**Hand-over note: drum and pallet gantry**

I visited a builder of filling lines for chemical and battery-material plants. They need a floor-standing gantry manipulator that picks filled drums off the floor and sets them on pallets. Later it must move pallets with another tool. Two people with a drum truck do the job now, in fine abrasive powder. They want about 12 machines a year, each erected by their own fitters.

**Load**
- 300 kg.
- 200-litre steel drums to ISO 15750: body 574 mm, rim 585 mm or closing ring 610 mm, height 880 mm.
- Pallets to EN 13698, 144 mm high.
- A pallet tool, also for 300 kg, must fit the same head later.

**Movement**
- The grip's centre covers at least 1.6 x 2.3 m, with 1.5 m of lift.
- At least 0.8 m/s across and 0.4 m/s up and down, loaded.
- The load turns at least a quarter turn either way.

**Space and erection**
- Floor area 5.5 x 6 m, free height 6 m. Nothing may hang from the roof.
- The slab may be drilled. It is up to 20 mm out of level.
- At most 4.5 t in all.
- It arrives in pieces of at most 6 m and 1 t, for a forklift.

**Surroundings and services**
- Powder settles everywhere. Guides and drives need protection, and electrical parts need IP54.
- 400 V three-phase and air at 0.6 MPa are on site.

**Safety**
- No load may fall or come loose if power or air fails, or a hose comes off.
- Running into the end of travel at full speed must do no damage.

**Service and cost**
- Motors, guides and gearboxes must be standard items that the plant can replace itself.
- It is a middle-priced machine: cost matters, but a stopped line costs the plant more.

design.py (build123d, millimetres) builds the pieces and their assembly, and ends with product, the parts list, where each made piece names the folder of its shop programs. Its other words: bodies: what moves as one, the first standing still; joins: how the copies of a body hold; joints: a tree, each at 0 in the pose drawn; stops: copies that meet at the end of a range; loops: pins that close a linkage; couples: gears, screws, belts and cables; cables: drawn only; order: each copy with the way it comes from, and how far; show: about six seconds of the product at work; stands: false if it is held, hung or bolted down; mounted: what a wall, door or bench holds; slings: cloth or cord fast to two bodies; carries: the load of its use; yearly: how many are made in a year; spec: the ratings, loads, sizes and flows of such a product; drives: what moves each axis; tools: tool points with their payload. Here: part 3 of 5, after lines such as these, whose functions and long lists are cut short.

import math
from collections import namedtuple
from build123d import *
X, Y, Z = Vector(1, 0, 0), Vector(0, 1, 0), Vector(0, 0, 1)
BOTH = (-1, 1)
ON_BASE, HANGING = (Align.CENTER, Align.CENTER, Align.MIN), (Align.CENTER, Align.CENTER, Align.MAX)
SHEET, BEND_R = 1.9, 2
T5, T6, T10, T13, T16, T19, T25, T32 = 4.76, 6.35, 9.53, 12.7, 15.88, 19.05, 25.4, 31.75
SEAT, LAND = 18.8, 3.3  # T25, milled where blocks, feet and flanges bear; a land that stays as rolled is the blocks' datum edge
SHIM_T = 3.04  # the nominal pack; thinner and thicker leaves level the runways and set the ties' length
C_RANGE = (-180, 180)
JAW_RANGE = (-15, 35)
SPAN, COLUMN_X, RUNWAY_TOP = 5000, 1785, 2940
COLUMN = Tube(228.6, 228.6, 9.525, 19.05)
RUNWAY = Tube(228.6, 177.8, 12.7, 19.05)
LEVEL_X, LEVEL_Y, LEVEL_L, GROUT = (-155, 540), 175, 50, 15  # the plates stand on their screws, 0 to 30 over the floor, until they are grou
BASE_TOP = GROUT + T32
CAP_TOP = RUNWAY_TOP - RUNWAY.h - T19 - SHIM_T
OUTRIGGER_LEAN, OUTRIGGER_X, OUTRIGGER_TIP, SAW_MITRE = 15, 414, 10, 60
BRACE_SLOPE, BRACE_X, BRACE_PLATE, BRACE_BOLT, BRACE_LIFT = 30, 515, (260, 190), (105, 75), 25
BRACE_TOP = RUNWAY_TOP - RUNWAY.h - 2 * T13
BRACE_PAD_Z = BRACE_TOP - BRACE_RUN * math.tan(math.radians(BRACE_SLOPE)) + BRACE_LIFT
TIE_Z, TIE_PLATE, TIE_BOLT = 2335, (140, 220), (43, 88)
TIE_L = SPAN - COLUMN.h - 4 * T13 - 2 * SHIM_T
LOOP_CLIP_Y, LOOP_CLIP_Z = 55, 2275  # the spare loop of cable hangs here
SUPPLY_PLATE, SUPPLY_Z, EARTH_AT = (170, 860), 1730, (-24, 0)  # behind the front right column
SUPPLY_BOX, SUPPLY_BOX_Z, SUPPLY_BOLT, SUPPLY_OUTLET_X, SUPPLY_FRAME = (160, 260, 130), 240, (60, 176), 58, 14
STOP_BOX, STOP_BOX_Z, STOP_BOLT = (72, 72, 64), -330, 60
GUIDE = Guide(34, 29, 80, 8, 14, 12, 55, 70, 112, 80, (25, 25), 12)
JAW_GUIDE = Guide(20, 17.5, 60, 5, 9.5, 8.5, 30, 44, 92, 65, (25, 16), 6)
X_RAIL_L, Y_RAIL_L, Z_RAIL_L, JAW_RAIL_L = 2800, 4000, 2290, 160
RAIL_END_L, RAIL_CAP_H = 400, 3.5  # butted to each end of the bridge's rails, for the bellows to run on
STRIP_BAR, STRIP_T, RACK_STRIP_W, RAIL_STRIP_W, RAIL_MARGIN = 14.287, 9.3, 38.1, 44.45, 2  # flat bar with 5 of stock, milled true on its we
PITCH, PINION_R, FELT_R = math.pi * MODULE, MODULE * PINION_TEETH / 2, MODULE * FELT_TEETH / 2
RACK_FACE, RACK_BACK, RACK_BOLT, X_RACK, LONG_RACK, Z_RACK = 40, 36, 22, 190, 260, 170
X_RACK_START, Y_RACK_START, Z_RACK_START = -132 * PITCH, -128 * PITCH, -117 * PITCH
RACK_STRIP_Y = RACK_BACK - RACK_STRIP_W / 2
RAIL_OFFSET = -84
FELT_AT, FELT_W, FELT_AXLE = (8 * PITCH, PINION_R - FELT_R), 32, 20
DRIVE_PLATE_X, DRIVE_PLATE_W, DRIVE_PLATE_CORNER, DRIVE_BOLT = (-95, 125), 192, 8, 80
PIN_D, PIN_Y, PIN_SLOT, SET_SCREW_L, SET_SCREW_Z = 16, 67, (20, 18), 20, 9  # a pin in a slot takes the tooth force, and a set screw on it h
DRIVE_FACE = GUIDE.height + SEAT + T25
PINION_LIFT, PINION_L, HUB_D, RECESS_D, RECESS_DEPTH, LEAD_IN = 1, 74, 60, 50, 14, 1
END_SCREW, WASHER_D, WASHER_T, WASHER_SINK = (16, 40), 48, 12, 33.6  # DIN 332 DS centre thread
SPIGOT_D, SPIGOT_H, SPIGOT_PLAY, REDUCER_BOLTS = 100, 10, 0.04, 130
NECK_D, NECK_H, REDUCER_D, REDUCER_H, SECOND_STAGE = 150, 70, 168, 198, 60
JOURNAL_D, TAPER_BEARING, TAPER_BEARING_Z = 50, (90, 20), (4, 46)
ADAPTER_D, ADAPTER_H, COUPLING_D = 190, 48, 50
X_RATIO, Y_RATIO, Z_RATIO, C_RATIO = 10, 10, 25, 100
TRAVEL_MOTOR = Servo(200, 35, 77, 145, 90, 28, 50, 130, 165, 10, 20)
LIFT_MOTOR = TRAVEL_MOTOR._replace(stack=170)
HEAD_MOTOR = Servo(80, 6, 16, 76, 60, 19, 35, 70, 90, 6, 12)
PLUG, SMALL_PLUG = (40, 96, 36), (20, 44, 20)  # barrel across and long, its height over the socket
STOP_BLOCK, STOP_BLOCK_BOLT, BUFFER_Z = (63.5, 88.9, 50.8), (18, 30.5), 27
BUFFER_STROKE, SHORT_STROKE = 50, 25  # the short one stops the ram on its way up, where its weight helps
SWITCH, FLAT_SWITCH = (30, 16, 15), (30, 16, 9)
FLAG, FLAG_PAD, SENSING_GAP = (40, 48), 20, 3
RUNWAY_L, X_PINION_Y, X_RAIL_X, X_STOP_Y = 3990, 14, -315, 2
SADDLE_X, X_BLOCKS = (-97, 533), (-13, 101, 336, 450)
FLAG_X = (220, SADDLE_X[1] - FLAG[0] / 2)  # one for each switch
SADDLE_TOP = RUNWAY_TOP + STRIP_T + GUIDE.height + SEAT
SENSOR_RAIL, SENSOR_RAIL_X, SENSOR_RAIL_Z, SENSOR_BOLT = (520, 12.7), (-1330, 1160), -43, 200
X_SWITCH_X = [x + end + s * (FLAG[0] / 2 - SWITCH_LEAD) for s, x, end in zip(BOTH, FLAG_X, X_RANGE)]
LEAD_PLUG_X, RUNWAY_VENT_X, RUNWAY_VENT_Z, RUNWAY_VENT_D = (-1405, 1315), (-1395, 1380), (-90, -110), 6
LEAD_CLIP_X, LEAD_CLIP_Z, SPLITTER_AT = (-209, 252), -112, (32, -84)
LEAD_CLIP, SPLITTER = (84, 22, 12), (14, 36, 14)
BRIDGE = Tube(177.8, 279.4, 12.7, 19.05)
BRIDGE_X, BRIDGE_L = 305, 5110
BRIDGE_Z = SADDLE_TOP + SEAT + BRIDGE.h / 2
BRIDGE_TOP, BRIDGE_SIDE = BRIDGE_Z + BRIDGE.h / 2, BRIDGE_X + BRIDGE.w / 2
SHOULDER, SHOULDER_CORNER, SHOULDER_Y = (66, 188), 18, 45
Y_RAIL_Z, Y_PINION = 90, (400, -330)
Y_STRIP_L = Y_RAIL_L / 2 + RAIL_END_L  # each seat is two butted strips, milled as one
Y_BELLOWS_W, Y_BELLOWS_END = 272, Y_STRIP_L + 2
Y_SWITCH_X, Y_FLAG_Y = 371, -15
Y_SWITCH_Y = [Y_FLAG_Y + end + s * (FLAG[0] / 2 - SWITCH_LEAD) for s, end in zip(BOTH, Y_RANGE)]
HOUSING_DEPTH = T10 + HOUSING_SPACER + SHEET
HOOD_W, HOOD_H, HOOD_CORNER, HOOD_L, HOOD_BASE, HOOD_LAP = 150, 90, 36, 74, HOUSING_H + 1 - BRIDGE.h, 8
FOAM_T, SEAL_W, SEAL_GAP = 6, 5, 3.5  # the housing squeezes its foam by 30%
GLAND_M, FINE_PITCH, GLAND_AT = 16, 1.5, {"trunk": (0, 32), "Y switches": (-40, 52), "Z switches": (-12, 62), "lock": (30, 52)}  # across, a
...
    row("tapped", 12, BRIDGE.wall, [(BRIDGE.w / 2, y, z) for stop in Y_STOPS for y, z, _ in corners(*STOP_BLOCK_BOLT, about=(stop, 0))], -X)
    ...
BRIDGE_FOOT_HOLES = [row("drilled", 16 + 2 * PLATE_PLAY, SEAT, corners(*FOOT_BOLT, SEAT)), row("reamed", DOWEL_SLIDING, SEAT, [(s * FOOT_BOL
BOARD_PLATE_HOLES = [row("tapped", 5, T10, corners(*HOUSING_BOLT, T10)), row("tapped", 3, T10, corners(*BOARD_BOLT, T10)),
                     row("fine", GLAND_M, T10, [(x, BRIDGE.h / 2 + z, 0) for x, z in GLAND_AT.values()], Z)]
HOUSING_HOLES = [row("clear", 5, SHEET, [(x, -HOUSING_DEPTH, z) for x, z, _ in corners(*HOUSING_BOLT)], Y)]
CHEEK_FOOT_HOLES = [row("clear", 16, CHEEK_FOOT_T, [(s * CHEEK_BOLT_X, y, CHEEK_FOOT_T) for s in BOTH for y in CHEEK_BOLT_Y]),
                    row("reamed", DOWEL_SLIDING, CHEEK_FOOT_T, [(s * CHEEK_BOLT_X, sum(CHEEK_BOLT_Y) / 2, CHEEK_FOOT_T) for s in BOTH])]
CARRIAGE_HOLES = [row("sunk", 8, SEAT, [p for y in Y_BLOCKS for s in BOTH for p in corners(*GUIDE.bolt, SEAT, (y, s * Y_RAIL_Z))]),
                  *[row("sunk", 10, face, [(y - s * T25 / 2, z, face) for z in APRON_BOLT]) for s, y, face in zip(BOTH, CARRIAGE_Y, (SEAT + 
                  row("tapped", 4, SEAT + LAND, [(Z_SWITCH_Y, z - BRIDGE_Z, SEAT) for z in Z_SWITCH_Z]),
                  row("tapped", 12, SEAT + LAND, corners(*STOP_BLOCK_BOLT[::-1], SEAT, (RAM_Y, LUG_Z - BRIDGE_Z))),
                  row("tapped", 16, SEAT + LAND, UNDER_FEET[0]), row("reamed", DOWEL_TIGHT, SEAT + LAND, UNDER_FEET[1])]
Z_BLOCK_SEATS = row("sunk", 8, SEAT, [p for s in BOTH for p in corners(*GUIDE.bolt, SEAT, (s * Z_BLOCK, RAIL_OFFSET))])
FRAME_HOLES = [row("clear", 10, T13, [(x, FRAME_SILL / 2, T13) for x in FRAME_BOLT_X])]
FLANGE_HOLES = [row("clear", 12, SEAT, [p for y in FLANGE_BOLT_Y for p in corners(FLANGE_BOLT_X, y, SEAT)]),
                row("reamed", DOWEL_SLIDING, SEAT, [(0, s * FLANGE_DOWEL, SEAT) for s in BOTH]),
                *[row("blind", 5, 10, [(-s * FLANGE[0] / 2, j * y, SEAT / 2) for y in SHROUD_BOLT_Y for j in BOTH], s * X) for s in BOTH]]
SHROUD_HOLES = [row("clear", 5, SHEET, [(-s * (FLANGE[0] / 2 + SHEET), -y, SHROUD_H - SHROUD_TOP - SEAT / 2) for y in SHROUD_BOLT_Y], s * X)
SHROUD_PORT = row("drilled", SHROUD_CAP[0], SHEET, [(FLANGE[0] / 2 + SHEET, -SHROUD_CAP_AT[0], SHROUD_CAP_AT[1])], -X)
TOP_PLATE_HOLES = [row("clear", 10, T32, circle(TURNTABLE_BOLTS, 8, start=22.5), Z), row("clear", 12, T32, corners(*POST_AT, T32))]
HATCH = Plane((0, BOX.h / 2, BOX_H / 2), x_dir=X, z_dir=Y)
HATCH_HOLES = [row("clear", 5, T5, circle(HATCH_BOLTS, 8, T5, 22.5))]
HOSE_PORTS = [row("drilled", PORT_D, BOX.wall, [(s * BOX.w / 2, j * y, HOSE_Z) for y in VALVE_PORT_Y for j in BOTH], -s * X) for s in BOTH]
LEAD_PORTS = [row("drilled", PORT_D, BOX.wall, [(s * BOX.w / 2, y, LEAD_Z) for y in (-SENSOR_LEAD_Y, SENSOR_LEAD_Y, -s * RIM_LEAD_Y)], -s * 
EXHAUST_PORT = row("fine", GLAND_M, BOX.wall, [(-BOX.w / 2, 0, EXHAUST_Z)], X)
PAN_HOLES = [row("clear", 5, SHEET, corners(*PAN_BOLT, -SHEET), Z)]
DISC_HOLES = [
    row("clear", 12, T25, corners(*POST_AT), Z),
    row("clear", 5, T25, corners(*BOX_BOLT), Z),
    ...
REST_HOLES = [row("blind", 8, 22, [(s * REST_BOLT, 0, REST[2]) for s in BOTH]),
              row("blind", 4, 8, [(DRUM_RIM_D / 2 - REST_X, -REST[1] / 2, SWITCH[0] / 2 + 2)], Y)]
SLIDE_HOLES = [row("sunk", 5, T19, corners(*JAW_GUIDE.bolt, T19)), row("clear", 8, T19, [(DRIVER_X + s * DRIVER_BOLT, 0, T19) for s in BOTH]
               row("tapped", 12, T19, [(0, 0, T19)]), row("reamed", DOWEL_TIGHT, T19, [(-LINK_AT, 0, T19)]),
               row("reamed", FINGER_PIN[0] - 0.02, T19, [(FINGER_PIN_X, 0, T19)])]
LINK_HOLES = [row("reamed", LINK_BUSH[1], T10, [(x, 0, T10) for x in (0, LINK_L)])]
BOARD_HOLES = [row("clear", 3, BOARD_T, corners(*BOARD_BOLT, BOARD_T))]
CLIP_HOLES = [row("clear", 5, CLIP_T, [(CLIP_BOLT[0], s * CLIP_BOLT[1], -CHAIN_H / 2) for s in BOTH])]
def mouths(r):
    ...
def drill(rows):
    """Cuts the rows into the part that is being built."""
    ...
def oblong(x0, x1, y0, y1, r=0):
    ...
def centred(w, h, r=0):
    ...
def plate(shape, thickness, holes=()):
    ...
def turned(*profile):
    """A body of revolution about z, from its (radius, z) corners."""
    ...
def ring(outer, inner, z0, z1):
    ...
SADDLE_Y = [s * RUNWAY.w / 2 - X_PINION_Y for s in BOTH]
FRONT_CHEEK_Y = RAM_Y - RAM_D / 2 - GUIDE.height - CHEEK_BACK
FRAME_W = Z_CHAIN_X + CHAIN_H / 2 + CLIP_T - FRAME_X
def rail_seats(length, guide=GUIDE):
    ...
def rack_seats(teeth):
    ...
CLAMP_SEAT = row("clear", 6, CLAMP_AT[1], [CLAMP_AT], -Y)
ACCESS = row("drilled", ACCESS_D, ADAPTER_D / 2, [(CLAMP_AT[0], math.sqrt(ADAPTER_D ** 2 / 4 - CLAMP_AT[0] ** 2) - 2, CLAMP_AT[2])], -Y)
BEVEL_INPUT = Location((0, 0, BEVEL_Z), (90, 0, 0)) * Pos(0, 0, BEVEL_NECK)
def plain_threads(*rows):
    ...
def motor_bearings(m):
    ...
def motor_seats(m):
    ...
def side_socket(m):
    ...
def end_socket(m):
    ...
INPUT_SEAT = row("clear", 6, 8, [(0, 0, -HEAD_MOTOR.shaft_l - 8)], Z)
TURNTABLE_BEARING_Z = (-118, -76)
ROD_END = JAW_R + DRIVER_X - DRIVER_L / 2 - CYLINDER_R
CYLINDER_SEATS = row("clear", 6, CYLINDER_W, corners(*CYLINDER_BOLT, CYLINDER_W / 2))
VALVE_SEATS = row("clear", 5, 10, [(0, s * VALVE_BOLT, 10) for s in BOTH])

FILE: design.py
def chain_band(chain, height):
    """Seen from the side: out along +x from the fixed end, round, and back."""
    h, turn = height / 2, chain.fixed
    with BuildSketch() as band:
        with Locations((turn, chain.r)):
            Circle(chain.r + h)
            Circle(chain.r - h, mode=Mode.SUBTRACT)
        add(oblong(turn - 2 * chain.r, turn, -chain.r, 3 * chain.r), mode=Mode.SUBTRACT)
        add(oblong(0, turn, -h, h))
        add(oblong(turn - chain.moving, turn, 2 * chain.r - h, 2 * chain.r + h))
    return Plane.XZ * band.sketch


def make_chain(chain):
    link = CHAIN_PITCH * 0.7
    links = [Pos(link / 2 + k * CHAIN_PITCH, 0, 0) for k in range(int(chain.fixed // CHAIN_PITCH))]
    links += [Pos(chain.fixed - chain.moving + link / 2 + k * CHAIN_PITCH, 0, 2 * chain.r) for k in range(int(chain.moving // CHAIN_PITCH))]
    count = round(math.pi * chain.r / CHAIN_PITCH * 0.75)
    links += [Pos(chain.fixed, 0, chain.r) * Rot(Y=-180 * (k + 0.5) / count) * Pos(0, 0, 0.5 - chain.r) for k in range(count)]
    room, side = chain_band(chain, CHAIN_H - 2 * (CHAIN_RIB + CHAIN_WALL)), chain.w / 2 - CHAIN_RIB - CHAIN_WALL + DIVIDER_T / 2
    walls = [-side, *[across + (LINES[line] + LANE_GAP) / 2 for line, across in chain.lanes.items()][:-1], side]
    with BuildPart() as part:
        extrude(chain_band(chain, CHAIN_H - 2 * CHAIN_RIB), amount=chain.w / 2 - CHAIN_RIB, both=True)
        with Locations(*links):
            Box(link, chain.w, CHAIN_H)
        for start, end in zip(walls, walls[1:]):
            extrude(Pos(0, -start - DIVIDER_T / 2) * room, amount=end - start - DIVIDER_T, dir=-Y, mode=Mode.SUBTRACT)
    return part.part


def make_chain_clip(width):
    with BuildPart() as part:
        extrude(Pos(0, 0, -CHAIN_H / 2) * oblong(-CLIP_TONGUE, CLIP_GRIP, -width / 2 - CLIP_T, width / 2 + CLIP_T), amount=-CLIP_T)
        with Locations(*[(CLIP_GRIP / 2, s * (width + CLIP_T) / 2, 0) for s in BOTH]):
            Box(CLIP_GRIP, CLIP_T, CHAIN_H)
        drill(CLIP_HOLES)
    return part.part


def buffer_tail(stroke):
    return STOP_BLOCK[0] + stroke - SHORT_STROKE

def make_buffer(size, stroke):
    """A shock absorber with its lock nut; z = 0 is the stop block's face."""
    # Its rod is drawn out, as one with the body
    body, rod, (nut, nut_h), (button, button_h), tail, out = size.m / 2, size.rod / 2, size.nut, size.button, -buffer_tail(stroke), size.nose + stroke
    return turned((0, tail), (body - LEAD_IN, tail), (body, tail + LEAD_IN), (body, 0), (nut / 2, 0), (nut / 2, nut_h), (body, nut_h), (body, size.nose),
                  (rod, size.nose), (rod, out), (button / 2, out), (button / 2, out + button_h - 2), (button / 2 - 2, out + button_h), (0, out + button_h))


LOCK_SEATS = row("clear", 8, LOCK_FLANGE[1], corners(LOCK_BOLT, LOCK_BOLT, LOCK_FLANGE[1]))
LOCK_REACH = SEAT + GUIDE.height + STRIP_T - LOCK_GAP


def make_ram_lock():
    """Without current a spring shoots its bolt into the next of the ram's windows."""
    # It is drawn with the current on, and its bolt as one with the body
    nose, (body, length), (side, flange) = (LOCK_NOSE - SPIGOT_PLAY) / 2, LOCK_BODY, LOCK_FLANGE
    with BuildPart() as part:
        extrude(centred(side, side, 6), amount=flange)
        add(turned((0, -LOCK_REACH), (LOCK_PIN / 2, -LOCK_REACH), (LOCK_PIN / 2, 2 - LOCK_REACH), (nose - LEAD_IN, 2 - LOCK_REACH), (nose, 2 + LEAD_IN - LOCK_REACH),
                   (nose, 0), (body / 2, 0), (body / 2, flange + length - 3), (body / 2 - 3, flange + length), (0, flange + length)))
        drill([LOCK_SEATS])
    return part.part


def small_seat(size):
    return row("sunk", 4, size[2], [(0, 0, size[2])])


def make_fitting(size):
    """A switch or splitter that one M4 screw holds."""
    return plate(centred(*size[:2], 3), size[2], [small_seat(size)])


def make_lead_clip():
    length, width, height = LEAD_CLIP
    with BuildPart() as part:
        with BuildSketch():
            SlotOverall(length, width)
            with Locations(*[(s * (length / 4 + 1), 0) for s in BOTH]):
                SlotOverall(length / 2 - 12, width - 10, mode=Mode.SUBTRACT)
        extrude(amount=height)
        drill([small_seat(LEAD_CLIP)])
    return part.part


def make_bushing(hole, bore, wall):
    """Split along one side, so that it goes round a cable that has its plugs on; z = 0 is the wall's outer face."""
    neck, lip = hole / 2, hole / 2 + 2.5
    return turned((bore / 2, 2), (lip, 2), (lip, 0), (neck, 0), (neck, -wall), (neck + 0.6, -wall), (neck - 1, -wall - 2), (bore / 2, -wall - 2))


def make_shroud_cap(top):
    """z = 0 is the wall's outer face."""
    (neck, rim), wall = [d / 2 for d in SHROUD_CAP[:2]], 3
    return turned((0, top), (rim - wall, top), (rim, top - wall), (rim, 0), (neck, 0), (neck, -SHEET), (neck + 0.6, -SHEET), (neck - 1, -SHEET - 2),
                  (neck - wall, -SHEET - 2), (neck - wall, top - wall), (0, top - wall))


EAR_T = 3
SUPPLY_SEATS = row("clear", 5, EAR_T, corners(*SUPPLY_BOLT, EAR_T))
GLAND_SEATS = [row("blind", GLAND_M, 10, [(SUPPLY_BOX[0] / 2, 60, z) for z in (40, 90)], -X),
               row("blind", GLAND_M, 10, [(s * EARTH_AT[0], -SUPPLY_BOX[1] / 2, 18) for s in BOTH], Y)]
EARTH_LUG_T, EARTH_LUG_L, EARTH_BARREL, TOOTHED_WASHER = 1.1, 24, 7, (15, 8.4, 0.8)
EARTH_LIFT = TOOTHED_WASHER[2] + (EARTH_LUG_T + EARTH_BARREL) / 2
GLAND_THREAD, GLAND_L, GLAND_BORE = 8, 20, 9.4
STOP_SEATS = row("clear", 5, EAR_T, [(0, s * STOP_BOLT, EAR_T) for s in BOTH])


def make_supply_box():
    """The cabinet's cables and the air line plug in below; the gantry's leave through the sealed frame on top."""
    w, h, d = SUPPLY_BOX
    with BuildPart() as part:
        extrude(centred(w, h, 8), amount=d)
        extrude(centred(w - 20, 2 * SUPPLY_BOLT[1] + 20, 6), amount=EAR_T)
        with Locations(*[(x, -h / 2, z) for x in (-48, 0, 48) for z in (58, 104)]):
            Cylinder(17, 28, rotation=(90, 0, 0), align=ON_BASE)
        with Locations((-SUPPLY_OUTLET_X, h / 2, X_CHAIN_AT[1] + (SPAN - COLUMN.h) / 2 - T10)):
            Box(28, 2 * SUPPLY_FRAME, X_CHAIN.w)
        drill([SUPPLY_SEATS])
        plain_threads(*GLAND_SEATS)
    return part.part


def make_cable_gland():
    with BuildPart() as part:
        with BuildSketch():
            RegularPolygon(10, 6, major_radius=False)
        extrude(amount=GLAND_L - 6)
        add(turned((0, -GLAND_THREAD), (8, -GLAND_THREAD), (8, 0), (9.5, 0), (9.5, GLAND_L - 4), (6.5, GLAND_L), (0, GLAND_L)))
        Hole(GLAND_BORE / 2)
    return part.part


def make_earth_lug():
    with BuildPart() as part:
        with BuildSketch():
            Circle(8)
            add(oblong(-EARTH_BARREL / 2, EARTH_BARREL / 2, 0, EARTH_LUG_L))
            Circle(4.2, mode=Mode.SUBTRACT)
        extrude(amount=EARTH_LUG_T)
        with Locations((0, EARTH_LUG_L, EARTH_BARREL / 2 + EARTH_LUG_T / 2)):
            Cylinder(EARTH_BARREL / 2 - 0.1, 10, rotation=(90, 0, 0), align=ON_BASE)
    return part.part


def make_stop_button():
    w, h, d = STOP_BOX
    with BuildPart() as part:
        extrude(centred(w, h, 8), amount=d)
        extrude(centred(w / 2, 2 * STOP_BOLT + 18, 6), amount=EAR_T)
        with Locations(Location((-w / 2, 0, d / 2), (0, -90, 0))):
            add(turned((0, 0), (12, 0), (12, 14), (20, 16), (20, 24), (14, 30), (0, 30)))
        drill([STOP_SEATS])
    return part.part


# ---- Standard parts
CAP_HEAD = {3: (5.5, 2.5), 4: (7, 3), 5: (8.5, 4), 6: (10, 5), 8: (13, 6), 10: (16, 8), 12: (18, 10), 16: (24, 14), 20: (30, 17)}


def hex_socket(across, top, depth):
    with BuildSketch() as socket:
        RegularPolygon(across / 2, 6, major_radius=False)
    extrude(Pos(0, 0, top) * socket.sketch, amount=-depth, mode=Mode.SUBTRACT)


def make_screw(m, length):
    head, key = CAP_HEAD[m]
    with BuildPart() as part:
        add(turned((0, -length), (m / 2, -length), (m / 2, 0), (head / 2, 0), (head / 2, m), (0, m)))
        hex_socket(key, m, 0.55 * m)
    return part.part


def make_button_screw(length):
    with BuildPart() as part:
        add(turned((0, -length), (2.5, -length), (2.5, 0), (4.75, 0), (4.75, 0.4), (4.3, 1.1), (1.9, 2.75), (0, 2.75)))
        hex_socket(3, 2.75, 1.6)
    return part.part


def make_countersunk_screw():
    m, length = END_SCREW
    with BuildPart() as part:
        add(turned((0, -length), (m / 2, -length), (m / 2, (m - WASHER_SINK) / 2), (WASHER_SINK / 2, 0), (0, 0)))
        hex_socket(10, 0, 5.3)
    return part.part


def make_set_screw(m, length):
    with BuildPart() as part:
        add(turned((0, -length), (m / 2, -length), (m / 2, 0), (0, 0)))
        hex_socket(m / 2, 0, 0.585 * m)
    return part.part


SHOULDER_SCREWS = {12: (10, 16, 18, 9, 6), 20: (16, 22, 30, 14, 10)}  # ISO 7379: thread and its length, head across and high, key


def make_shoulder_screw(d, length):
    """z = 0 is the shoulder that seats."""
    (m, thread, head, head_h, key), shank = SHOULDER_SCREWS[d], d / 2 - 0.015
    with BuildPart() as part:
        add(turned((0, -thread), (m / 2, -thread), (m / 2, 0), (shank, 0), (shank, length), (head / 2, length), (head / 2, length + head_h), (0, length + head_h)))
        hex_socket(key, length + head_h, 0.55 * head_h)
    return part.part


def make_bush(size):
    return ring(size[1] + 0.03, size[0] + 0.04, 0, size[2])


def make_washer(size):
    return ring(*size[:2], 0, size[2])


def make_hatch_ring():
    with BuildPart() as part:
        Torus(sum(O_RING) / 2, O_RING[1] / 2)
    return part.part


def make_nut():
    with BuildPart() as part:
        with BuildSketch():
            RegularPolygon(4, 6, major_radius=False)
            Circle(2.5, mode=Mode.SUBTRACT)
        extrude(amount=4.7)
    return part.part


SPACER_STUD = 6


def make_dowel(d, length=DOWEL_L):
    r = d / 2
    return turned((0, 0), (r - LEAD_IN, 0), (r, LEAD_IN), (r, length - LEAD_IN), (r - LEAD_IN, length), (0, length))


def spacer_thread(m, length):
    return row("blind", m, min(length - 2, 2 * m + 2), [(0, 0, length)])


def make_spacer(m, length):
    with BuildPart() as part:
        with BuildSketch():
            RegularPolygon(0.6 * m + 1, 6, major_radius=False)
        extrude(amount=length)
        add(turned((0, -SPACER_STUD), (m / 2, -SPACER_STUD), (m / 2, 0), (0, 0)))
        plain_threads(spacer_thread(m, length))
    return part.part


# ---- Erection: where each copy stands, on which body, and how it gets there
PLACES, BODIES, GROUPS = {}, {"frame": []}, []
JOINS, JOINTS, LOOPS, COUPLES, STOPS, DRIVES, SLINGS = [], [], [], [], [], [], []


def at(origin=(0, 0, 0), x=X, up=Z):
    return Plane(origin, x_dir=x, z_dir=up).location


def point(frame, p=(0, 0, 0)):
    return (frame * Pos(*p)).position


def heading(frame, v):
    return point(frame, v) - frame.position


def numbers(v):
    return [round(c, 4) + 0 for c in v]


class Stage:
    """Steps of assembly on one body, told in one frame."""

    def __init__(self, body, frame=Location()):
        self.body, self.frame, self.steps = body, frame, []

    def within(self, frame=Location(), body=None):
        """The same steps, told in another frame or on another body."""
        inner = Stage(body or self.body, self.frame * frame)
        inner.steps = self.steps
        return inner

    def place(self, name, *places, body=None):
        known = PLACES.setdefault(name, [])
        names = [f"{name}-{len(known) + k + 1}" for k in range(len(places))]
        known.extend(self.frame * p for p in places)
        BODIES.setdefault(body or self.body, []).extend(names)
        return names

    def bring(self, names, way=Z, travel=100):
        self.steps.append({"put": names, "from": numbers(heading(self.frame, Vector(way).normalized())), "travel": travel})

    def add(self, name, place=Location(), way=Z, travel=100, weld=(), press=()):
        (copy,) = self.place(name, place)
        self.bring([copy], way, travel)
        JOINS.extend([copy, other, how] for how, others in (("weld", weld), ("press", press)) for other in others)
        return copy

    def screws(self, name, piece, r, travel=70):
        """One in each hole of a row of the piece that stands at that place."""
        sink = COUNTERBORE[r.size][1] if r.kind == "sunk" else 0
        names = self.place(name, *[piece * mouth * Pos(0, 0, -sink) for mouth in mouths(r)])
        self.bring(names, heading(piece, -r.along), travel)
        return names

    def bolts(self, m, length, piece, r, travel=70):
        """Screws on washers, in a row of oversize holes."""
        for p in r.points:
            self.screws(f"Washer M{m}", piece, r._replace(points=[p]), travel)
        self.screws(f"Screw M{m}x{length}", piece * Pos(-r.along * WASHERS[m][2]), r, travel)

    def mount(self, label, stage, way=Z, travel=200):
        GROUPS.append({"group": label, "steps": stage.steps})
        self.bring(["@" + label], way, travel)


def joint(name, kind, on, moves, frame, axis=Z, **more):
    JOINTS.append({"name": name, "type": kind, "on": on, "moves": moves, "at": numbers(frame.position), "axis": numbers(heading(frame, axis)), **more})


def dowels(stage, piece, r, holder, name="Dowel"):
    for mouth in mouths(r):
        stage.add(name, piece * mouth * Pos(0, 0, -DOWEL_L), heading(piece, -r.along), 60, press=[holder])


def setting_pin(stage, seat, holder):
    stage.add("Setting pin", seat * Pos(0, PIN_Y), heading(seat, Z), 30, press=[holder])


def rail(stage, name, frame, length, size=GUIDE, screw="Screw M8x35"):
    copy = stage.add(name, frame, heading(frame, Z), 60)
    stage.screws(screw, frame, rail_seats(length, size))
    return copy


def guide(stage, name, frame, length, blocks, body, size=GUIDE, screw="Screw M8x35", capped=False):
    """A rail, its screws, and its blocks run on from the end. A rail that no bellows covers has caps in its holes."""
    copy = rail(stage, f"{name} rail", frame, length, size, screw)
    if capped:
        JOINS.extend([cap, copy, "press"] for cap in stage.screws("Rail cap", frame * Pos(0, 0, size.sink_depth), rail_seats(length), 10))
    names = stage.place("Guide block" if size is GUIDE else "Jaw block", *[frame * Pos(x, 0, 0) for x in blocks], body=body)
    for copy, x in zip(names, blocks):
        stage.bring([copy], heading(frame, X), length / 2 - x + size.block_l / 2 + 5)


def rack(stage, name, frame, teeth):
    copy = stage.add(name, frame, heading(frame, Z), 60)
    stage.screws("Screw M8x50", frame, rack_seats(teeth))
    return copy


def stop_block(stage, frame, buffer="Buffer", block="Stop block", holes=STOP_BLOCK_HOLES):
    stage.add(block, frame, heading(frame, Z), 60)
    stage.screws("Screw M12x50", frame, holes[0])
    return stage.add(buffer, frame * mouths(holes[1])[0], heading(frame, X), 100)


def flag(stage, frame, *holders):
    pad = stage.add("Flag pad", frame, heading(frame, Z), weld=holders)
    stage.add("Switch flag", frame * Pos(0, 0, T6), heading(frame, Z), weld=[pad])


def earth_stud(stage, frame):
    """One lug on a toothed washer, on a spot that is left bare. Gives the first stretch of its lead, which leaves along +y."""
    under = TOOTHED_WASHER[2]
    for name, z in (("Toothed washer", 0), ("Earth lug", under), ("Screw M8x10", under + EARTH_LUG_T)):
        stage.add(name, frame * Pos(0, 0, z), heading(frame, Z), 20)
    return [(stage.body, point(stage.frame * frame, (0, EARTH_LUG_L + run, EARTH_LIFT))) for run in (0, 12)]


def fitting(stage, frame, name="Limit switch", size=SWITCH):
    stage.add(name, frame, heading(frame, Z), 30)
    stage.screws("Screw M4x16", frame, small_seat(size), 30)


def board(stage, frame):
    stage.bring(stage.place("Board spacer", *[frame * Pos(*p) for p in corners(*BOARD_BOLT)]), heading(frame, Z), 20)
    stage.add("Distribution board", frame * Pos(0, 0, BOARD_SPACER), heading(frame, Z), 40)
    stage.screws("Screw M3x6", frame * Pos(0, 0, BOARD_SPACER), BOARD_HOLES[0], 20)
    return stage.frame * frame * Pos(0, 0, BOARD_SPACER)


def servo(stage, label, m, frame, rotor_body):
    """Gives the motor's frame and rotor."""
    shell = stage.place(f"{label} frame", frame)
    rotor = stage.place(f"{label} rotor", frame, body=rotor_body)
    rest = [copy for part in ("stator", "brake", "encoder", "cover") for copy in stage.place(f"{label} {part}", frame)]
    rest += stage.place(f"{label} bearing", *[frame * Pos(0, 0, z) for z in motor_bearings(m)])
    stage.bring(shell + rotor + rest, heading(frame, Z), m.shaft_l + 20)
    return shell + rotor


def connect(stage, m, frame, screw, socket, plug=("Motor plug", PLUG)):
    """A motor's screws and plug. Gives the place where its cable leaves."""
    stage.screws(screw, frame, motor_seats(m), m.block + 30)
    stage.add(plug[0], frame * socket, heading(frame * socket, Z), 20)
    return stage.frame * frame * socket * Pos(plug[1][1] / 2, 0, plug[1][2])


def rack_drive(stage, label, axis, frame, toothed, sense=1):
    """Drive plate, reducer, pinion, felt wheel and motor of one rack."""
    m, motor, ratio = {"X": (TRAVEL_MOTOR, "Travel motor", X_RATIO), "Y": (TRAVEL_MOTOR, "Travel motor", Y_RATIO), "Z": (LIFT_MOTOR, "Lift motor", Z_RATIO)}[axis]
    turning, rotor_body, felt_body = f"{label} pinion", f"{label} rotor", f"{label} felt"
    seat, face = Pos(0, 0, DRIVE_FACE - T25), Pos(0, 0, DRIVE_FACE)
    neck = face * (BEVEL_INPUT if axis == "Y" else Pos(0, 0, REDUCER_H + SECOND_STAGE * (axis == "Z")))
    unit = Stage(stage.body, frame)
    (output,) = unit.place(f"{axis} reducer output", face, body=turning)
    (sun,) = unit.place(f"{axis} reducer input", neck, body=rotor_body)
    (adapter,) = unit.place(f"{axis} reducer adapter", neck)
    unit.bring([*unit.place(f"{axis} reducer housing", face), output, sun, adapter, *unit.place(f"{axis} reducer bearing", *[face * Pos(0, 0, z) for z in TAPER_BEARING_Z])])
    unit.add("Drive plate", seat, -Z, 120)
    unit.screws("Screw M10x30", seat, DRIVE_PLATE_HOLES[1])
    shaft = unit.within(body=turning)
    pinion = shaft.add("Pinion", Pos(0, 0, PINION_LIFT), -Z, 90)
    washer = Pos(0, 0, PINION_LIFT + RECESS_DEPTH - WASHER_T)
    shaft.add("End washer", washer, -Z, 20)
    shaft.add("Countersunk screw M16x40", washer * Rot(X=180), -Z, 50)
    (felt,) = unit.place("Felt wheel", Pos(*FELT_AT), body=felt_body)
    unit.bring([felt, *unit.place("Felt axle", Pos(*FELT_AT))], -Z, 30)
    unit.add("Oiler", face * Pos(*FELT_AT), Z, 14)
    stage = stage.within(frame)
    stage.mount(f"{label} drive", unit, Z, 130)
    stage.screws("Set screw M10x20", seat * Pos(0, PIN_Y + PIN_D / 2 + SET_SCREW_L - DRIVE_PLATE_W / 2), DRIVE_PLATE_HOLES[3], 30)
    stage.bolts(12, 45, seat, DRIVE_PLATE_HOLES[0], 55)
    flange = neck * Pos(0, 0, ADAPTER_H) * Rot(Z=-90 * (axis == "Z"))
    socket = at(end_socket(m).points[0], -Y) if axis == "Y" else at(side_socket(m).points[0], -Z, Y)
    shell, rotor = servo(stage, motor, m, flange, rotor_body)
    outlet = connect(stage, m, flange, "Screw M10x90", socket)
    stage.within(body=rotor_body).screws("Screw M6x16", neck, CLAMP_SEAT, ADAPTER_D / 2 + 20)
    stage.add("Sealing plug", neck * mouths(ACCESS)[0], heading(neck, Y), 15, press=[adapter])
    JOINS.append([sun, rotor, "clamp"])
    joint(turning, "hinge", stage.body, turning, frame * Pos(0, 0, RACK_FACE / 2))
    joint(rotor_body, "hinge", stage.body, rotor_body, frame * flange)
    joint(felt_body, "hinge", stage.body, felt_body, frame * Pos(*FELT_AT, RACK_FACE / 2))
    COUPLES.extend([{"follows": turning, "drive": axis, "ratio": sense * math.degrees(1 / PINION_R), "between": [pinion, toothed]},
                    {"follows": felt_body, "drive": axis, "ratio": sense * math.degrees(1 / FELT_R), "between": [felt, toothed]},
                    {"follows": rotor_body, "drive": turning, "ratio": ratio, "between": [sun, output], "unit": True}])
    return [shell, rotor], outlet


def chain_ends(chain, frame):
    return frame, frame * Pos(chain.fixed - chain.moving, 0, 2 * chain.r) * Rot(X=180)


def energy_chain(stage, name, clip, chain, frame, bodies, screws, rides):
    ends = []
    for end, body, screw in zip(chain_ends(chain, frame), bodies, screws):
        ends.append(stage.within(body=body).add(clip, end, heading(end, Z), 20))
        stage.within(body=body).screws(screw, end, CLIP_HOLES[0], 20)
    (copy,) = stage.place(name, frame, body=rides)
    stage.steps.append({"put": [copy], "in_place": "threaded"})
    JOINS.extend([copy, end, "clamp"] for end in ends)  # the end links snap on to pivots in the clips' cheeks
    SLINGS.append([copy, *bodies])


def bellows(stage, name, frame, fixed, moving, bodies):
    copy = stage.within(body=bodies[1]).add(name, frame, heading(frame, Z), 90)
    JOINS.extend([copy, end, "glue"] for end in (fixed, moving))  # adhesive hook-and-loop tape, so that it peels off for service
    SLINGS.append([copy, *bodies])


def column(site, label, frame, inward, supply):
    """+x points toward the outrigger, and inward toward the tie."""
    w, lean, half = Stage("frame", frame), math.radians(OUTRIGGER_LEAN), COLUMN.w / 2
    base = w.add("Base plate", Pos(0, 0, GROUT))
    tube = w.add("Column", Pos(0, 0, BASE_TOP), weld=[base])
    cap = w.add("Cap plate", Pos(0, 0, CAP_TOP - T32), weld=[tube])
    for turn in (0, 90, 180, 270):
        side = w.within(Rot(Z=turn))
        side.add("Gusset" if turn % 180 else "Wide gusset", at((half, -T16 / 2, CAP_TOP - T32), X, Y), X - Z, weld=[tube, cap])
        if turn:
            side.add("Gusset", at((half, T16 / 2, BASE_TOP), X, -Y), X + Z, weld=[tube, base])
    w.add("Outrigger", at((OUTRIGGER_X, 0, BASE_TOP), (-math.sin(lean), 0, math.cos(lean)), (math.cos(lean), 0, math.sin(lean))), X + Z, weld=[tube, base])
    w.add("Brace pad", at((-half, 0, BRACE_PAD_Z), Z, -X), -X, weld=[tube])
    w.add("Tie pad", at(inward * half + Z * TIE_Z, X, inward), inward, weld=[tube])
    if supply:
        w.add("Supply plate", at((0, half, SUPPLY_Z), -X, Y), Y, weld=[tube])
    w.screws("Levelling screw", Pos(0, 0, LEVEL_L - T32), BASE_HOLES[0])
    site.mount(label, w)
    return cap


def knee_brace(site, label, frame):
    w, slope = Stage("frame", frame), math.radians(BRACE_SLOPE)
    top, side = at((BRACE_X - COLUMN_X, 0, BRACE_TOP + T13), X, -Z), at((-COLUMN.w / 2 - T13, 0, BRACE_PAD_Z), Z, -X)
    tube = w.add("Knee brace", at((BRACE_X - COLUMN_X, 0, BRACE_TOP), (math.cos(slope), 0, -math.sin(slope)), (math.sin(slope), 0, math.cos(slope))))
    w.add("Brace plate", top, Z, weld=[tube])
    w.add("Brace plate", side, X, weld=[tube])
    site = site.within(frame)
    site.mount(label, w, -X - Z)
    for end in (top, side):
        site.bolts(16, 40, end, BRACE_PLATE_HOLES[0], 45)


def side_tie(site, label, x):
    w, ends = Stage("frame"), [at((x, s * (TIE_L / 2 + T13), TIE_Z), X, -s * Y) for s in BOTH]
    tube = w.add("Side tie", at((x, -TIE_L / 2, TIE_Z), X, Y))
    for end in ends:
        w.add("Tie plate", end, heading(end, -Z), weld=[tube])
    site.mount(label, w, X * x, 250)
    for end in ends:
        site.add("Tie shim", end * Pos(0, 0, -SHIM_T), X * x, 150)
        site.screws("Screw M12x35", end, TIE_PLATE_HOLES[0], 40)


def runway(site, label, frame, caps):
    w, seat = Stage("frame", frame), Pos(0, X_PINION_Y, STRIP_T)
    tube = w.add("Runway")
    feet = [Pos(s * COLUMN_X, 0, -RUNWAY.h - T19) for s in BOTH]
    ends = [w.add("Runway cap", at((s * RUNWAY_L / 2, 0, 0), s * Y, s * X), s * X, weld=[tube]) for s in BOTH]
    for s, foot in zip(BOTH, feet):
        w.add("Runway foot", foot, -Z, weld=[tube])
        w.add("Brace pad", at((s * BRACE_X, 0, -RUNWAY.h), X, -Z), -Z, weld=[tube])
    w.add("Runway rail strip", Pos(X_RAIL_X, X_PINION_Y + RAIL_OFFSET, 0), weld=[tube])
    w.add("Runway rack strip", Pos(X_RACK_START, X_PINION_Y + PINION_R + RACK_STRIP_Y, 0), weld=[tube])
    guide(w, "Runway", seat * Pos(X_RAIL_X, RAIL_OFFSET), X_RAIL_L, [x - X_RAIL_X for x in X_BLOCKS], "bridge")
    toothed = rack(w, "Runway rack", seat * Pos(X_RACK_START, PINION_R), X_RACK)
    buffers = [stop_block(w, at((x, X_STOP_Y, 0), -s * X)) for s, x in zip(BOTH, X_STOPS)]
    for bar_x, switch_x, plug_x, clip_x in zip(SENSOR_RAIL_X, X_SWITCH_X, LEAD_PLUG_X, LEAD_CLIP_X):
        bar = at((bar_x, -RUNWAY.w / 2, SENSOR_RAIL_Z), X, -Y)
        w.add("Sensor rail", bar, -Y, 30)
        w.screws("Screw M4x16", bar, SENSOR_RAIL_HOLES[0], 30)
        for name, x in (("Limit switch", switch_x), ("Lead plug", plug_x)):
            fitting(w, at((x, -RUNWAY.w / 2 - T6, SENSOR_RAIL_Z), Z, -Y), name)
        fitting(w, at((clip_x, -RUNWAY.w / 2, LEAD_CLIP_Z), X, -Y) * Rot(Z=-25 * (clip_x < 0)), "Lead clip", LEAD_CLIP)
    fitting(w, at((SPLITTER_AT[0], -RUNWAY.w / 2, SPLITTER_AT[1]), X, -Y), "Splitter", SPLITTER)
    site = site.within(frame)
    for foot, cap in zip(feet, caps):
        dowels(site, foot, RUNWAY_FOOT_HOLES[1], cap, "Setting pin")
        site.add("Cap shim", foot * Pos(0, 0, -SHIM_T))
    site.mount(label, w)
    for foot in feet:
        for r in RUNWAY_FOOT_HOLES[2:]:
            site.screws("Set screw M10x20", foot, r, 30)
        site.bolts(20, 55, foot, RUNWAY_FOOT_HOLES[0])
    return ends, toothed, buffers


def saddle(site, label, frame, chain_arm):
    w, apron, deck = Stage("bridge", frame), Stage("bridge", frame), Pos(0, 0, GUIDE.height)
    ends = [apron.add("Saddle end", at((x, 0, GUIDE.height), Y, X)) for x in (SADDLE_X[0], SADDLE_X[1] - T25)]
    skirts = [apron.add("Saddle skirt", at((0, y, GUIDE.height), X, -Y), -Z, weld=ends) for y in (SADDLE_Y[0] + T6, SADDLE_Y[1])]
    for x, holders in zip(FLAG_X, (skirts[:1], [skirts[0], ends[1]])):
        flag(apron, at((x, SADDLE_Y[0], SENSOR_RAIL_Z + SWITCH[0] / 2 + SENSING_GAP - STRIP_T), X, -Y), *holders)
    if chain_arm:
        arm = Pos(X_CHAIN_AT[0] - X_CHAIN.fixed + X_CHAIN.moving, SADDLE_Y[1], X_ARM_Z - RUNWAY_TOP - STRIP_T)
        riser = apron.add("Chain riser", arm * at((0, T6, 0), X, -Y), Y, weld=skirts[1:])
        apron.add("Saddle chain arm", arm, weld=[riser])
    top = w.add("Saddle plate", deck)
    setting_pin(w, deck, top)
    w.mount(f"{label} apron", apron, -Z, 160)
    w.screws("Screw M10x30", deck, SADDLE_HOLES[1], 40)
    site = site.within(frame, "bridge")
    site.mount(label, w, Z, 120)
    site.screws("Screw M8x20", deck, SADDLE_HOLES[0], 40)
    return top, ends


def bridge(site, saddles):
    w = Stage("bridge")
    beam = w.add("Bridge beam", Pos(BRIDGE_X, 0, BRIDGE_Z))
    feet, ends, plates = [Pos(BRIDGE_X, s * SPAN / 2, SADDLE_TOP) for s in BOTH], [], []
    for s, place in zip(BOTH, feet):
        ends.append(w.add("Board plate" if s < 0 else "Bridge cap", at((BRIDGE_X, s * BRIDGE_L / 2, BRIDGE_Z), -s * X, s * Y), s * Y, weld=[beam]))
        foot = w.add("Bridge foot", place, -Z, weld=[beam])
        for side, y, _ in corners(1, SHOULDER_Y):
            w.add("Shoulder", place * at((side * BRIDGE.w / 2, y + side * T13 / 2, SEAT), side * X, -side * Y), side * X + Z, weld=[beam, foot])
        plates.append(w.add("Bellows plate", at((BRIDGE_SIDE, s * (Y_BELLOWS_END + T6 / 2) + T6 / 2, BRIDGE_Z), X, -Y), X + Z, weld=[beam]))
    seats = [at((BRIDGE_SIDE, 0, BRIDGE_Z + s * Y_RAIL_Z), Y, X) for s in BOTH]
    for s in BOTH:
        for seat in seats:
            w.add("Bridge rail strip", seat * Pos(s * Y_STRIP_L / 2, 0) * Rot(Z=180), X, weld=[beam])  # shoulder under the rail
        w.add("Rack strip", Y_DRIVE * Pos(Y_RACK_START + (s > 0) * LONG_RACK * PITCH / 2, PINION_R + RACK_STRIP_Y, -STRIP_T), weld=[beam])
    for seat in seats:
        guide(w, "Bridge", seat * Pos(0, 0, STRIP_T), Y_RAIL_L, Y_BLOCKS, "carriage")
        for s in BOTH:
            rail(w, "Rail end", seat * Pos(s * (Y_RAIL_L + RAIL_END_L) / 2, 0, STRIP_T), RAIL_END_L)
    toothed = rack(w, "Long rack", Y_DRIVE * Pos(Y_RACK_START, PINION_R), LONG_RACK)
    buffers = [stop_block(w, at((BRIDGE_SIDE, y, BRIDGE_Z), -s * Y, X)) for s, y in zip(BOTH, Y_STOPS)]
    for y in Y_SWITCH_Y:
        fitting(w, at((Y_SWITCH_X, y, BRIDGE_Z - BRIDGE.h / 2), X, -Z))
    for mouth in mouths(BRIDGE_HOLES[-1]):
        JOINS.append([w.add("Bridge bushing", Pos(BRIDGE_X, 0, BRIDGE_Z) * mouth, -X, 20), beam, "snap"])
    studs = [earth_stud(w, at((BRIDGE_X - BRIDGE.w / 2, y, BRIDGE_Z + z), -s * Y, -X)) for s, (y, z) in zip(BOTH, BRIDGE_STUDS)]
    site = site.within(body="bridge")
    site.mount("bridge", w)
    dowels(site, feet[0], BRIDGE_FOOT_HOLES[1], saddles[0])  # the rear foot has none: it is bolted where the rails hold its saddle
    for foot in feet:
        site.bolts(16, 40, foot, BRIDGE_FOOT_HOLES[0], 50)
    return ends[0], plates, toothed, buffers, studs


def housing(site, board_plate):
    frame, back = Pos(BRIDGE_X, -BRIDGE_L / 2, BRIDGE_Z), at(up=-Y)
    w, site = Stage("bridge", frame), site.within(frame, "bridge")
    site.screws("Cable gland", back, BOARD_PLATE_HOLES[-1], 15)
    JOINS.append([site.add("Housing seal", back * Pos(0, 0, T10 - FOAM_T), -Y, 20), board_plate, "glue"])
    card = board(site, back * Pos(0, 0, T10))
    site.screws("Housing spacer", back, BOARD_PLATE_HOLES[0], 20)
    front = w.add("Housing")
    hood = w.add("Hood", Pos(0, -HOUSING_DEPTH, BRIDGE.h / 2 + HOOD_BASE), weld=[front])
    w.add("Hood front", at((0, 2 * SHEET - HOUSING_DEPTH, 0), X, -Y), Y, weld=[front, hood])
    w.add("Housing floor", Pos(0, 0, 1 - BRIDGE.h / 2), -Z, 20, weld=[front])
    site.mount("housing", w, -Y, 260)
    site.screws("Button screw M5x10", Location(), HOUSING_HOLES[0], 20)
    return card


def carriage(site):
    w, apron, face, outside = Stage("carriage"), Stage("carriage"), at((CARRIAGE_X, 0, BRIDGE_Z), Y, X), CARRIAGE_X + SEAT
    ends = [apron.add("Carriage end", at((BRIDGE_SIDE, y, BRIDGE_Z), X, -Y)) for y in (CARRIAGE_Y[0] + T25, CARRIAGE_Y[1])]
    skirts = [apron.add("Carriage skirt", Pos(BRIDGE_SIDE, 0, BRIDGE_Z + z), -X, weld=ends) for z in (-Y_BELLOWS_W / 2, Y_BELLOWS_W / 2 - T5)]
    flag(apron, at((Y_SWITCH_X + SWITCH[0] / 2 + SENSING_GAP, Y_FLAG_Y, BRIDGE_Z - Y_BELLOWS_W / 2), Y, -Z), skirts[0])
    main, seat = w.add("Carriage plate", face), Y_DRIVE * Pos(0, 0, GUIDE.height)
    deck = w.add("Carriage deck", seat, weld=[main])
    w.add("Carriage cover", Pos(BRIDGE_SIDE, 0, DECK_Z), -X, weld=[main, deck])
    arm = at((Y_CHAIN_AT[0], Y_CHAIN_AT[1] + Y_CHAIN.fixed - Y_CHAIN.moving, CARRIAGE_TOP), Y)
    w.add("Carriage chain arm", arm, weld=[main])
    setting_pin(w, seat, deck)
    w.mount("carriage apron", apron, -X, 120)
    for r in CARRIAGE_HOLES[1:3]:
        w.screws("Screw M10x30", face, r, 40)
    lug = at((outside, RAM_Y, LUG_Z), Z, X)
    w.add("Stop lug", lug, X, 60)
    w.screws("Screw M12x50", lug, STOP_BLOCK_HOLES[0])
    for z in Z_SWITCH_Z:
        fitting(w, at((outside, Z_SWITCH_Y, z), Z, X), "Ram switch", FLAT_SWITCH)
    studs = [earth_stud(w, arm * Pos(*p, T10) * Rot(Z=90)) for p in CARRIAGE_STUDS]
    site = site.within(body="carriage")
    site.mount("carriage", w, X, 300)
    site.screws("Screw M8x20", face, CARRIAGE_HOLES[0], 40)
    return main, ends, studs

CHEEK_FOOT_AT = at((0, HEEL - CHEEK_FOOT_T, 0), -X, Y)


def bracket(stage, name, frame):
    """A cheek with its foot and ribs, screwed to two of the ram's blocks."""
    w, stage = Stage("carriage", stage.frame * frame), stage.within(frame, "carriage")
    foot = w.add("Cheek foot", CHEEK_FOOT_AT)
    copy = w.add(name, Location(), Y, weld=[foot])
    for s in BOTH:
        w.add("Cheek rib", at((s * RIB_Z - T13 / 2, HEEL, CHEEK_BACK), Y, X), Y + Z, weld=[foot, copy])
    stage.mount(name.lower(), w, Z, 60)
    stage.screws("Screw M8x20", Location(), Z_BLOCK_SEATS, 40)
    return copy


def ram(site, carriage_plate):
    w, seats = Stage("ram", RAM), [at((Z_RAIL_X, s * RAM_D / 2, Z_RAIL_Z), Z, s * Y) for s in BOTH]
    back = w.add("Ram back", at((0, RAM_INNER, 0), -X, Y))
    walls = [w.add(name, at((s * (RAM_SIDE - T10), 0, 0), s * Y, s * X), -Y, weld=[back]) for s, name in zip(BOTH, ("Ram left wall", "Ram right wall"))]
    front = w.add("Ram front", at((0, -RAM_INNER, 0), X, -Y), -Y, weld=walls)
    w.add("Ram flange", Pos(0, 0, -SEAT), -Z, weld=[back, front, *walls])
    w.add("Ram cap", Pos(0, 0, RAM_L), weld=[back, front, *walls])
    w.add("Chain standoff", Pos(RAM_SIDE + STANDOFF.w / 2, 0, Z_CHAIN_END - RAM_FOOT), X, weld=[walls[1]])
    rack_line = RAM.inverse() * Z_DRIVE * Pos(Z_RACK_START, PINION_R)
    w.add("Ram rack strip", rack_line * Pos(0, RACK_STRIP_Y, -STRIP_T), Y, weld=[back])
    for seat, skin in zip(seats, (front, back)):
        w.add("Ram rail strip", seat * Pos(0, 0, -STRIP_T), heading(seat, Z), weld=[skin])
    for seat in seats:
        guide(w, "Ram", seat, Z_RAIL_L, [Z_PINION_Z - RAM_FOOT - Z_RAIL_Z + i * Z_BLOCK for i in BOTH], "carriage", capped=True)
    toothed = rack(w, "Ram rack", rack_line, Z_RACK)
    buffers = [stop_block(w, at((T10 - T13 - RAM_SIDE, 0, z), s * Z, -X), name, "Ram stop block", RAM_STOP_HOLES)
               for s, z, name in zip(BOTH, (HIGH_DOG_Z, LOW_DOG_Z), ("Ram buffer", "Short buffer"))]
    stud = earth_stud(w, at((RAM_SIDE, Z_LANES["earth"], RAM_STUD_Z - RAM_FOOT), -Y, X))
    bracket(w, "Front cheek", RAM.inverse() * FRONT_CHEEK)
    rear = bracket(w, "Rear cheek", RAM.inverse() * REAR_CHEEK)
    site = site.within(body="carriage")
    site.mount("ram", w, X, 400)
    dowels(site, REAR_CHEEK * CHEEK_FOOT_AT, CHEEK_FOOT_HOLES[1], carriage_plate)
    for frame in (REAR_CHEEK, FRONT_CHEEK):
        site.screws("Screw M16x35", frame * CHEEK_FOOT_AT, CHEEK_FOOT_HOLES[0], 45)
    setting_pin(site, REAR_CHEEK, rear)
    site.add("Ram lock", LOCK, -Y, LOCK_REACH + 10)
    site.screws("Screw M8x25", LOCK, LOCK_SEATS, 30)
    return toothed, buffers, stud


def cable_frame(site):
    w, frame = Stage("carriage"), at((FRAME_X, FRONT_CHEEK_Y, FRAME_Z[0]), X, -Y)
    hoop = w.add("Cable frame", frame)
    w.add("Frame chain arm", at((FRAME_X + FRAME_W, RAM_Y, Z_CHAIN_TOP), -Z, X), X, weld=[hoop])
    site = site.within(body="carriage")
    site.mount("cable frame", w, X, 500)
    site.screws("Screw M10x30", frame, FRAME_HOLES[0], 40)


def turntable(site):
    frame, motor = RAM * Pos(0, 0, -SEAT), Pos(HEAD_MOTOR_X, 0, 0)
    w, drive, site = Stage("ram", frame), Stage("ram", frame * motor), site.within(frame, "ram")
    shell, rotor = servo(drive, "Head motor", HEAD_MOTOR, Location(), "C rotor")
    gear = drive.within(body="C rotor").add("Head reducer input", way=-Z, travel=40)
    drive.within(body="C rotor").screws("Screw M6x20", Location(), INPUT_SEAT, 30)
    (output,) = w.place("Head reducer output", Location(), body="head")
    (case,) = w.place("Head reducer case", Location())
    w.bring([case, output, *w.place("Head reducer bearing", *[Pos(0, 0, z) for z in TURNTABLE_BEARING_Z])])
    dowels(w, Location(), FLANGE_HOLES[1], case)
    w.mount("head motor", drive, Z, 70)
    outlet = connect(w, HEAD_MOTOR, motor, "Screw M6x30", at(end_socket(HEAD_MOTOR).points[0]), ("Small plug", SMALL_PLUG))
    site.mount("head drive", w, -Z, 260)
    site.screws("Screw M12x35", Location(), FLANGE_HOLES[0], 45)
    joint("C", "hinge", "ram", "head", frame * Pos(0, 0, -TURNTABLE_H), range=list(C_RANGE))
    joint("C rotor", "hinge", "ram", "C rotor", frame * motor)
    COUPLES.append({"follows": "C rotor", "drive": "C", "ratio": -C_RATIO, "between": [gear, output], "unit": True})
    return [shell, rotor], outlet


def linkage(head):
    """The rotor on its pivot, and a link from it to each jaw."""
    frame, w = Rot(Z=JAW_ANGLES[0] + ROTOR_TURN) * Pos(0, 0, END_FLOAT - PIVOT_L), Stage("jaw rotor", head.frame)
    rotor = w.add("Jaw rotor", frame)
    w.add("Rotor bush", frame, -Z, 20, press=[rotor])
    joint("jaw rotor", "hinge", "head", "jaw rotor", head.frame * frame * Pos(0, 0, T19 / 2))
    for k, angle in enumerate(JAW_ANGLES, 1):
        crank, pin = (X * ROTOR_R).rotate(Axis.Z, angle + ROTOR_TURN), (X * LINK_R).rotate(Axis.Z, angle)
        link, place = Stage(f"link {k}", head.frame), at(crank + Z * (-PIVOT_L - END_FLOAT - T10), pin - crank)
        bar = link.add("Jaw link", place)
        for p in LINK_HOLES[0].points:
            link.add("Link bush", place * Pos(p.X, 0, (T10 - LINK_BUSH[2]) / 2), Z, 15, press=[bar])
        w.mount(f"link {k}", link, -Z, 20)
        w.add("Crank pin", at(crank + Z * (END_FLOAT - PIVOT_L), X, -Z), -Z, 35)
        joint(f"link {k}", "hinge", "jaw rotor", f"link {k}", head.frame * place * Pos(0, 0, T10 / 2))
        LOOPS.append({"between": [f"link {k}", f"jaw {k}"], "at": numbers(point(head.frame * place, (LINK_L, 0, T10 / 2))), "axis": [0, 0, 1]})
    head.mount("linkage", w, -Z, 40)
    head.add("Rotor pivot", at(up=-Z), -Z, 50)


def jaw(head, k, angle):
    name, under = f"jaw {k}", at((JAW_R, 0, -JAW_GUIDE.height), X, -Z)
    fixed = head.within(Rot(Z=angle))
    moving, w = fixed.within(body=name), Stage(name, fixed.frame)
    driver, barrel = Pos(JAW_R + DRIVER_X, 0, -JAW_GUIDE.height), Pos(CYLINDER_R, 0, T25 + CYLINDER_W / 2)
    slide = w.add("Jaw slide", under)
    w.add("Dowel", under * Pos(-LINK_AT, 0, -CRANK_PIN_L), Z, 30, press=[slide])
    w.add("Finger pin", under * Pos(FINGER_PIN_X, 0, T19 + FINGER_PIN_OUT - FINGER_PIN[1]), -Z, 30, press=[slide])
    w.add("Jaw driver", driver)
    w.screws("Screw M8x35", under, SLIDE_HOLES[1], 40)
    moving.mount(name, w, -Z, 120)
    moving.screws("Screw M5x16", under, SLIDE_HOLES[0], 30)
    moving.add("Finger", under * Pos(0, 0, T19), -Z, 20)
    moving.screws("Screw M12x80", under * Pos(0, 0, T19), row("clear", 12, FINGER_L, [(0, 0, FINGER_L - FINGER_SINK)]), 110)
    pair = fixed.place("Cylinder barrel", barrel) + moving.place("Cylinder rod", barrel)
    fixed.bring(pair, Z, 80)
    fixed.screws("Screw M6x75", barrel, CYLINDER_SEATS, 85)
    moving.add("Rod coupling", barrel * at((ROD_END, 0, 0), Y, X), X, 70)
    joint(name, "slide", "head", name, fixed.frame * under, X, range=list(JAW_RANGE))
    STOPS.extend({"joint": name, "at": end, "between": pair[::-1]} for end in JAW_RANGE)
    DRIVES.append({"joint": name, "by": pair, "rated": 1050, "peak": 1170, "speed": 100, "brake": True})  # pull and push: bore 50, rod 16, 0.6 MPa


def valve_box(frame):
    """Its foot is bedded on the disc in sealant."""
    w = Stage("head", frame)
    box = w.add("Valve box")
    for name, rows in (("Hose bushing", HOSE_PORTS), ("Lead bushing", LEAD_PORTS)):
        JOINS.extend([copy, box, "snap"] for r in rows for copy in w.screws(name, Location(), r, 20))
    w.screws("Silencer", Location(), EXHAUST_PORT, 30)
    w.add("Hatch ring", HATCH.location * Pos(0, 0, O_RING[1] / 2 - GROOVE[1]), Y, 10)
    w.add("Hatch", HATCH.location, Y, 20)
    w.screws("Button screw M5x12", HATCH.location, HATCH_HOLES[0], 20)
    JOINS.append([w.add("Box gasket", Pos(0, 0, BOX_H), Z, 20), box, "glue"])
    return w


def head(site):
    w, top = Stage("head", DISC), Pos(0, 0, T25 + POST_L)
    w.add("Head disc")
    for k, angle in enumerate(JAW_ANGLES, 1):
        guide(w.within(Rot(Z=angle)), "Jaw", at((JAW_RAIL_R, 0, 0), X, -Z), JAW_RAIL_L, [JAW_R - JAW_RAIL_R], f"jaw {k}", JAW_GUIDE, "Screw M5x20")
    w.add("Valve block", Pos(0, 0, T25))
    w.screws("Screw M5x20", Pos(0, 0, T25), VALVE_SEATS)
    card = board(w, at((HEAD_BOARD_X, 0, T25), Y))
    for turn in (0, 180):
        side = w.within(Rot(Z=turn))
        side.add("Rim rest", Pos(REST_X, 0, -REST[2]), -Z)
        side.add("Tool lug", Pos(TOOL_LUG_X, 0, -T19), -Z)
        fitting(side, Pos(REST_X, 0, -REST[2]) * at(REST_HOLES[1].points[0], Z, -Y), "Rim switch")
    w.mount("valve box", valve_box(DISC * Pos(0, 0, T25)), Z, 120)
    for name, r in (("Screw M5x35", DISC_HOLES[1]), ("Screw M8x45", DISC_HOLES[2]), ("Screw M12x40", DISC_HOLES[3])):
        w.screws(name, Location(), r, 55)
    linkage(w)
    for k, angle in enumerate(JAW_ANGLES, 1):
        jaw(w, k, angle)
    w.add("Stiffener", Location(), -Z)
    w.screws("Button screw M5x12", Location(), PAN_HOLES[0], 20)
    w.bring(w.place("Post", *[Pos(*p) for p in corners(*POST_AT, T25)]))
    w.screws("Screw M12x50", Location(), DISC_HOLES[0], 60)
    site = site.within(DISC, "head")
    top_plate = site.add("Top plate", top, -Z, 40)
    site.screws("Screw M10x45", top, TOP_PLATE_HOLES[0], 55)
    JOINS.append([site.add("Shaft membrane", top * Pos(0, 0, -MEMBRANE_T), -Z, 20), top_plate, "glue"])
    site.mount("gripper", w, -Z, 60)
    site.screws("Screw M12x50", top, TOP_PLATE_HOLES[1], 60)
    return card


RUNWAYS = [Pos(0, s * SPAN / 2, RUNWAY_TOP) for s in BOTH]
X_DRIVES = [frame * Pos(0, X_PINION_Y, STRIP_T) for frame in RUNWAYS]
Y_DRIVE = at((*Y_PINION, BRIDGE_TOP + STRIP_T), Y)
Z_DRIVE = at((Z_PINION_X, RAM_Y + RAM_D / 2, Z_PINION_Z), Z, Y)
FRONT_CHEEK, REAR_CHEEK = at((Z_PINION_X, FRONT_CHEEK_Y + CHEEK_BACK, Z_PINION_Z), -Z, -Y), Z_DRIVE * Pos(0, 0, GUIDE.height)
LOCK = FRONT_CHEEK * Pos(*LOCK_AT, SEAT)
RAM, DISC = Pos(RAM_X, RAM_Y, RAM_FOOT), Pos(RAM_X, RAM_Y, DISC_TOP - T25)
SUPPLY = at((COLUMN_X, (COLUMN.h - SPAN) / 2 + T10, SUPPLY_Z), -X, Y)
X_CHAIN_FRAME, Y_CHAIN_FRAME = at((*X_CHAIN_AT, X_CHAIN_Z), -X), at((*Y_CHAIN_AT, Y_CHAIN_Z), Y)
Z_CHAIN_FRAME = at((Z_CHAIN_X, RAM_Y, Z_CHAIN_TOP), -Z, -X)
SIDES, ENDS = ("front", "rear"), ("left", "right")

site = Stage("frame")
legs = {(side, end): at((i * COLUMN_X, j * SPAN / 2, 0), i * X) for j, side in zip(BOTH, SIDES) for i, end in zip(BOTH, ENDS)}
caps = {leg: column(site, f"{leg[0]} {leg[1]} column", frame, Y if leg in (("front", "right"), ("rear", "left")) else -Y, leg == ("front", "right"))
        for leg, frame in legs.items()}
for i, end in zip(BOTH, ENDS):
    side_tie(site, f"{end} tie", i * COLUMN_X)
runway_caps, x_racks, x_buffers = zip(*[runway(site, f"{side} runway", frame, [caps[side, end] for end in ENDS]) for side, frame in zip(SIDES, RUNWAYS)])
for leg, frame in legs.items():
    knee_brace(site, f"{leg[0]} {leg[1]} brace", frame)
for x in TRAY_X:
    tray = Pos(x, (RUNWAY.w - SPAN) / 2, TRAY_Z)
    site.add("Chain tray", tray, Y)
    site.screws("Button screw M5x10", tray, TRAY_HOLES[0], 20)
for name, z, seats in (("Supply box", SUPPLY_BOX_Z, SUPPLY_SEATS), ("Stop button", STOP_BOX_Z, STOP_SEATS)):
    site.add(name, SUPPLY * Pos(0, z), Y)
    site.screws("Button screw M5x12", SUPPLY * Pos(0, z), seats, 20)
for seats in GLAND_SEATS:
    site.screws("Cable gland", SUPPLY * Pos(0, SUPPLY_BOX_Z), seats, 15)
frame_stud = earth_stud(site, SUPPLY * Pos(*EARTH_AT))
fitting(site, at((COLUMN_X - COLUMN.w / 2, LOOP_CLIP_Y - SPAN / 2, LOOP_CLIP_Z), Y, -X), "Lead clip", LEAD_CLIP)
saddle_plates, saddle_ends = zip(*[saddle(site, f"{side} saddle", frame, side == "front") for side, frame in zip(SIDES, X_DRIVES)])
board_plate, bellows_plates, y_rack, y_buffers, bridge_studs = bridge(site, saddle_plates)
x_motors, x_outlets = zip(*[rack_drive(site.within(body="bridge"), f"X {side}", "X", frame, r) for side, frame, r in zip(SIDES, X_DRIVES, x_racks)])
bridge_board = housing(site, board_plate)
carriage_plate, carriage_ends, carriage_studs = carriage(site)
y_motor, y_outlet = rack_drive(site.within(body="carriage"), "Y", "Y", Y_DRIVE, y_rack)
z_rack, z_buffers, ram_stud = ram(site, carriage_plate)
z_motor, z_outlet = rack_drive(site.within(body="carriage"), "Z", "Z", Z_DRIVE, z_rack, -1)
cable_frame(site)
c_motor, c_outlet = turntable(site)
head_board = head(site)
for turn, cap_name in ((0, "Shroud cap"), (180, "Flat shroud cap")):
    half_block = site.within(RAM * Rot(Z=turn) * Pos(0, 0, SHROUD_TOP - SHROUD_H), "ram")
    shroud = half_block.add("Shroud", way=-Y, travel=170)
    JOINS.extend([cap, shroud, "snap"] for cap in half_block.screws(cap_name, Location(), SHROUD_PORT, 20))
    for r in SHROUD_HOLES:
        half_block.screws("Button screw M5x10", Location(), r, 20)
for y in TROUGH_Y:
    trough = at((Y_CHAIN_AT[0], y, BRIDGE_TOP), -Y)
    site.within(body="bridge").add("Chain trough", trough, -X, 160)
    free = [p for p in TROUGH_HOLES[0].points if abs(point(trough, p).Y - Y_CHAIN_AT[1] - CLIP_BOLT[0]) > 1]  # the chain's clip takes one pair
    site.within(body="bridge").screws("Button screw M5x10", trough, row("clear", 5, SHEET, free), 20)
energy_chain(site, "Runway chain", "Wide chain clip", X_CHAIN, X_CHAIN_FRAME, ("frame", "bridge"), ("Button screw M5x12",) * 2, "bridge")
site.bring(site.place("Nut M5", *[at((x, (RUNWAY.w - SPAN) / 2 + y, TRAY_Z), X, -Z) for x, y, _ in TRAY_CLIP]), -Z, 15)
energy_chain(site, "Bridge chain", "Bridge chain clip", Y_CHAIN, Y_CHAIN_FRAME, ("bridge", "carriage"), ("Button screw M5x12",) * 2, "bridge")
energy_chain(site, "Ram chain", "Chain clip", Z_CHAIN, Z_CHAIN_FRAME, ("carriage", "ram"), ("Button screw M5x12", "Button screw M5x10"), "ram")
X_BELLOWS = [(-RUNWAY_L / 2, SADDLE_X[0]), (SADDLE_X[1], RUNWAY_L / 2)]
Y_BELLOWS = [(-Y_BELLOWS_END, CARRIAGE_Y[0]), (CARRIAGE_Y[1], Y_BELLOWS_END)]
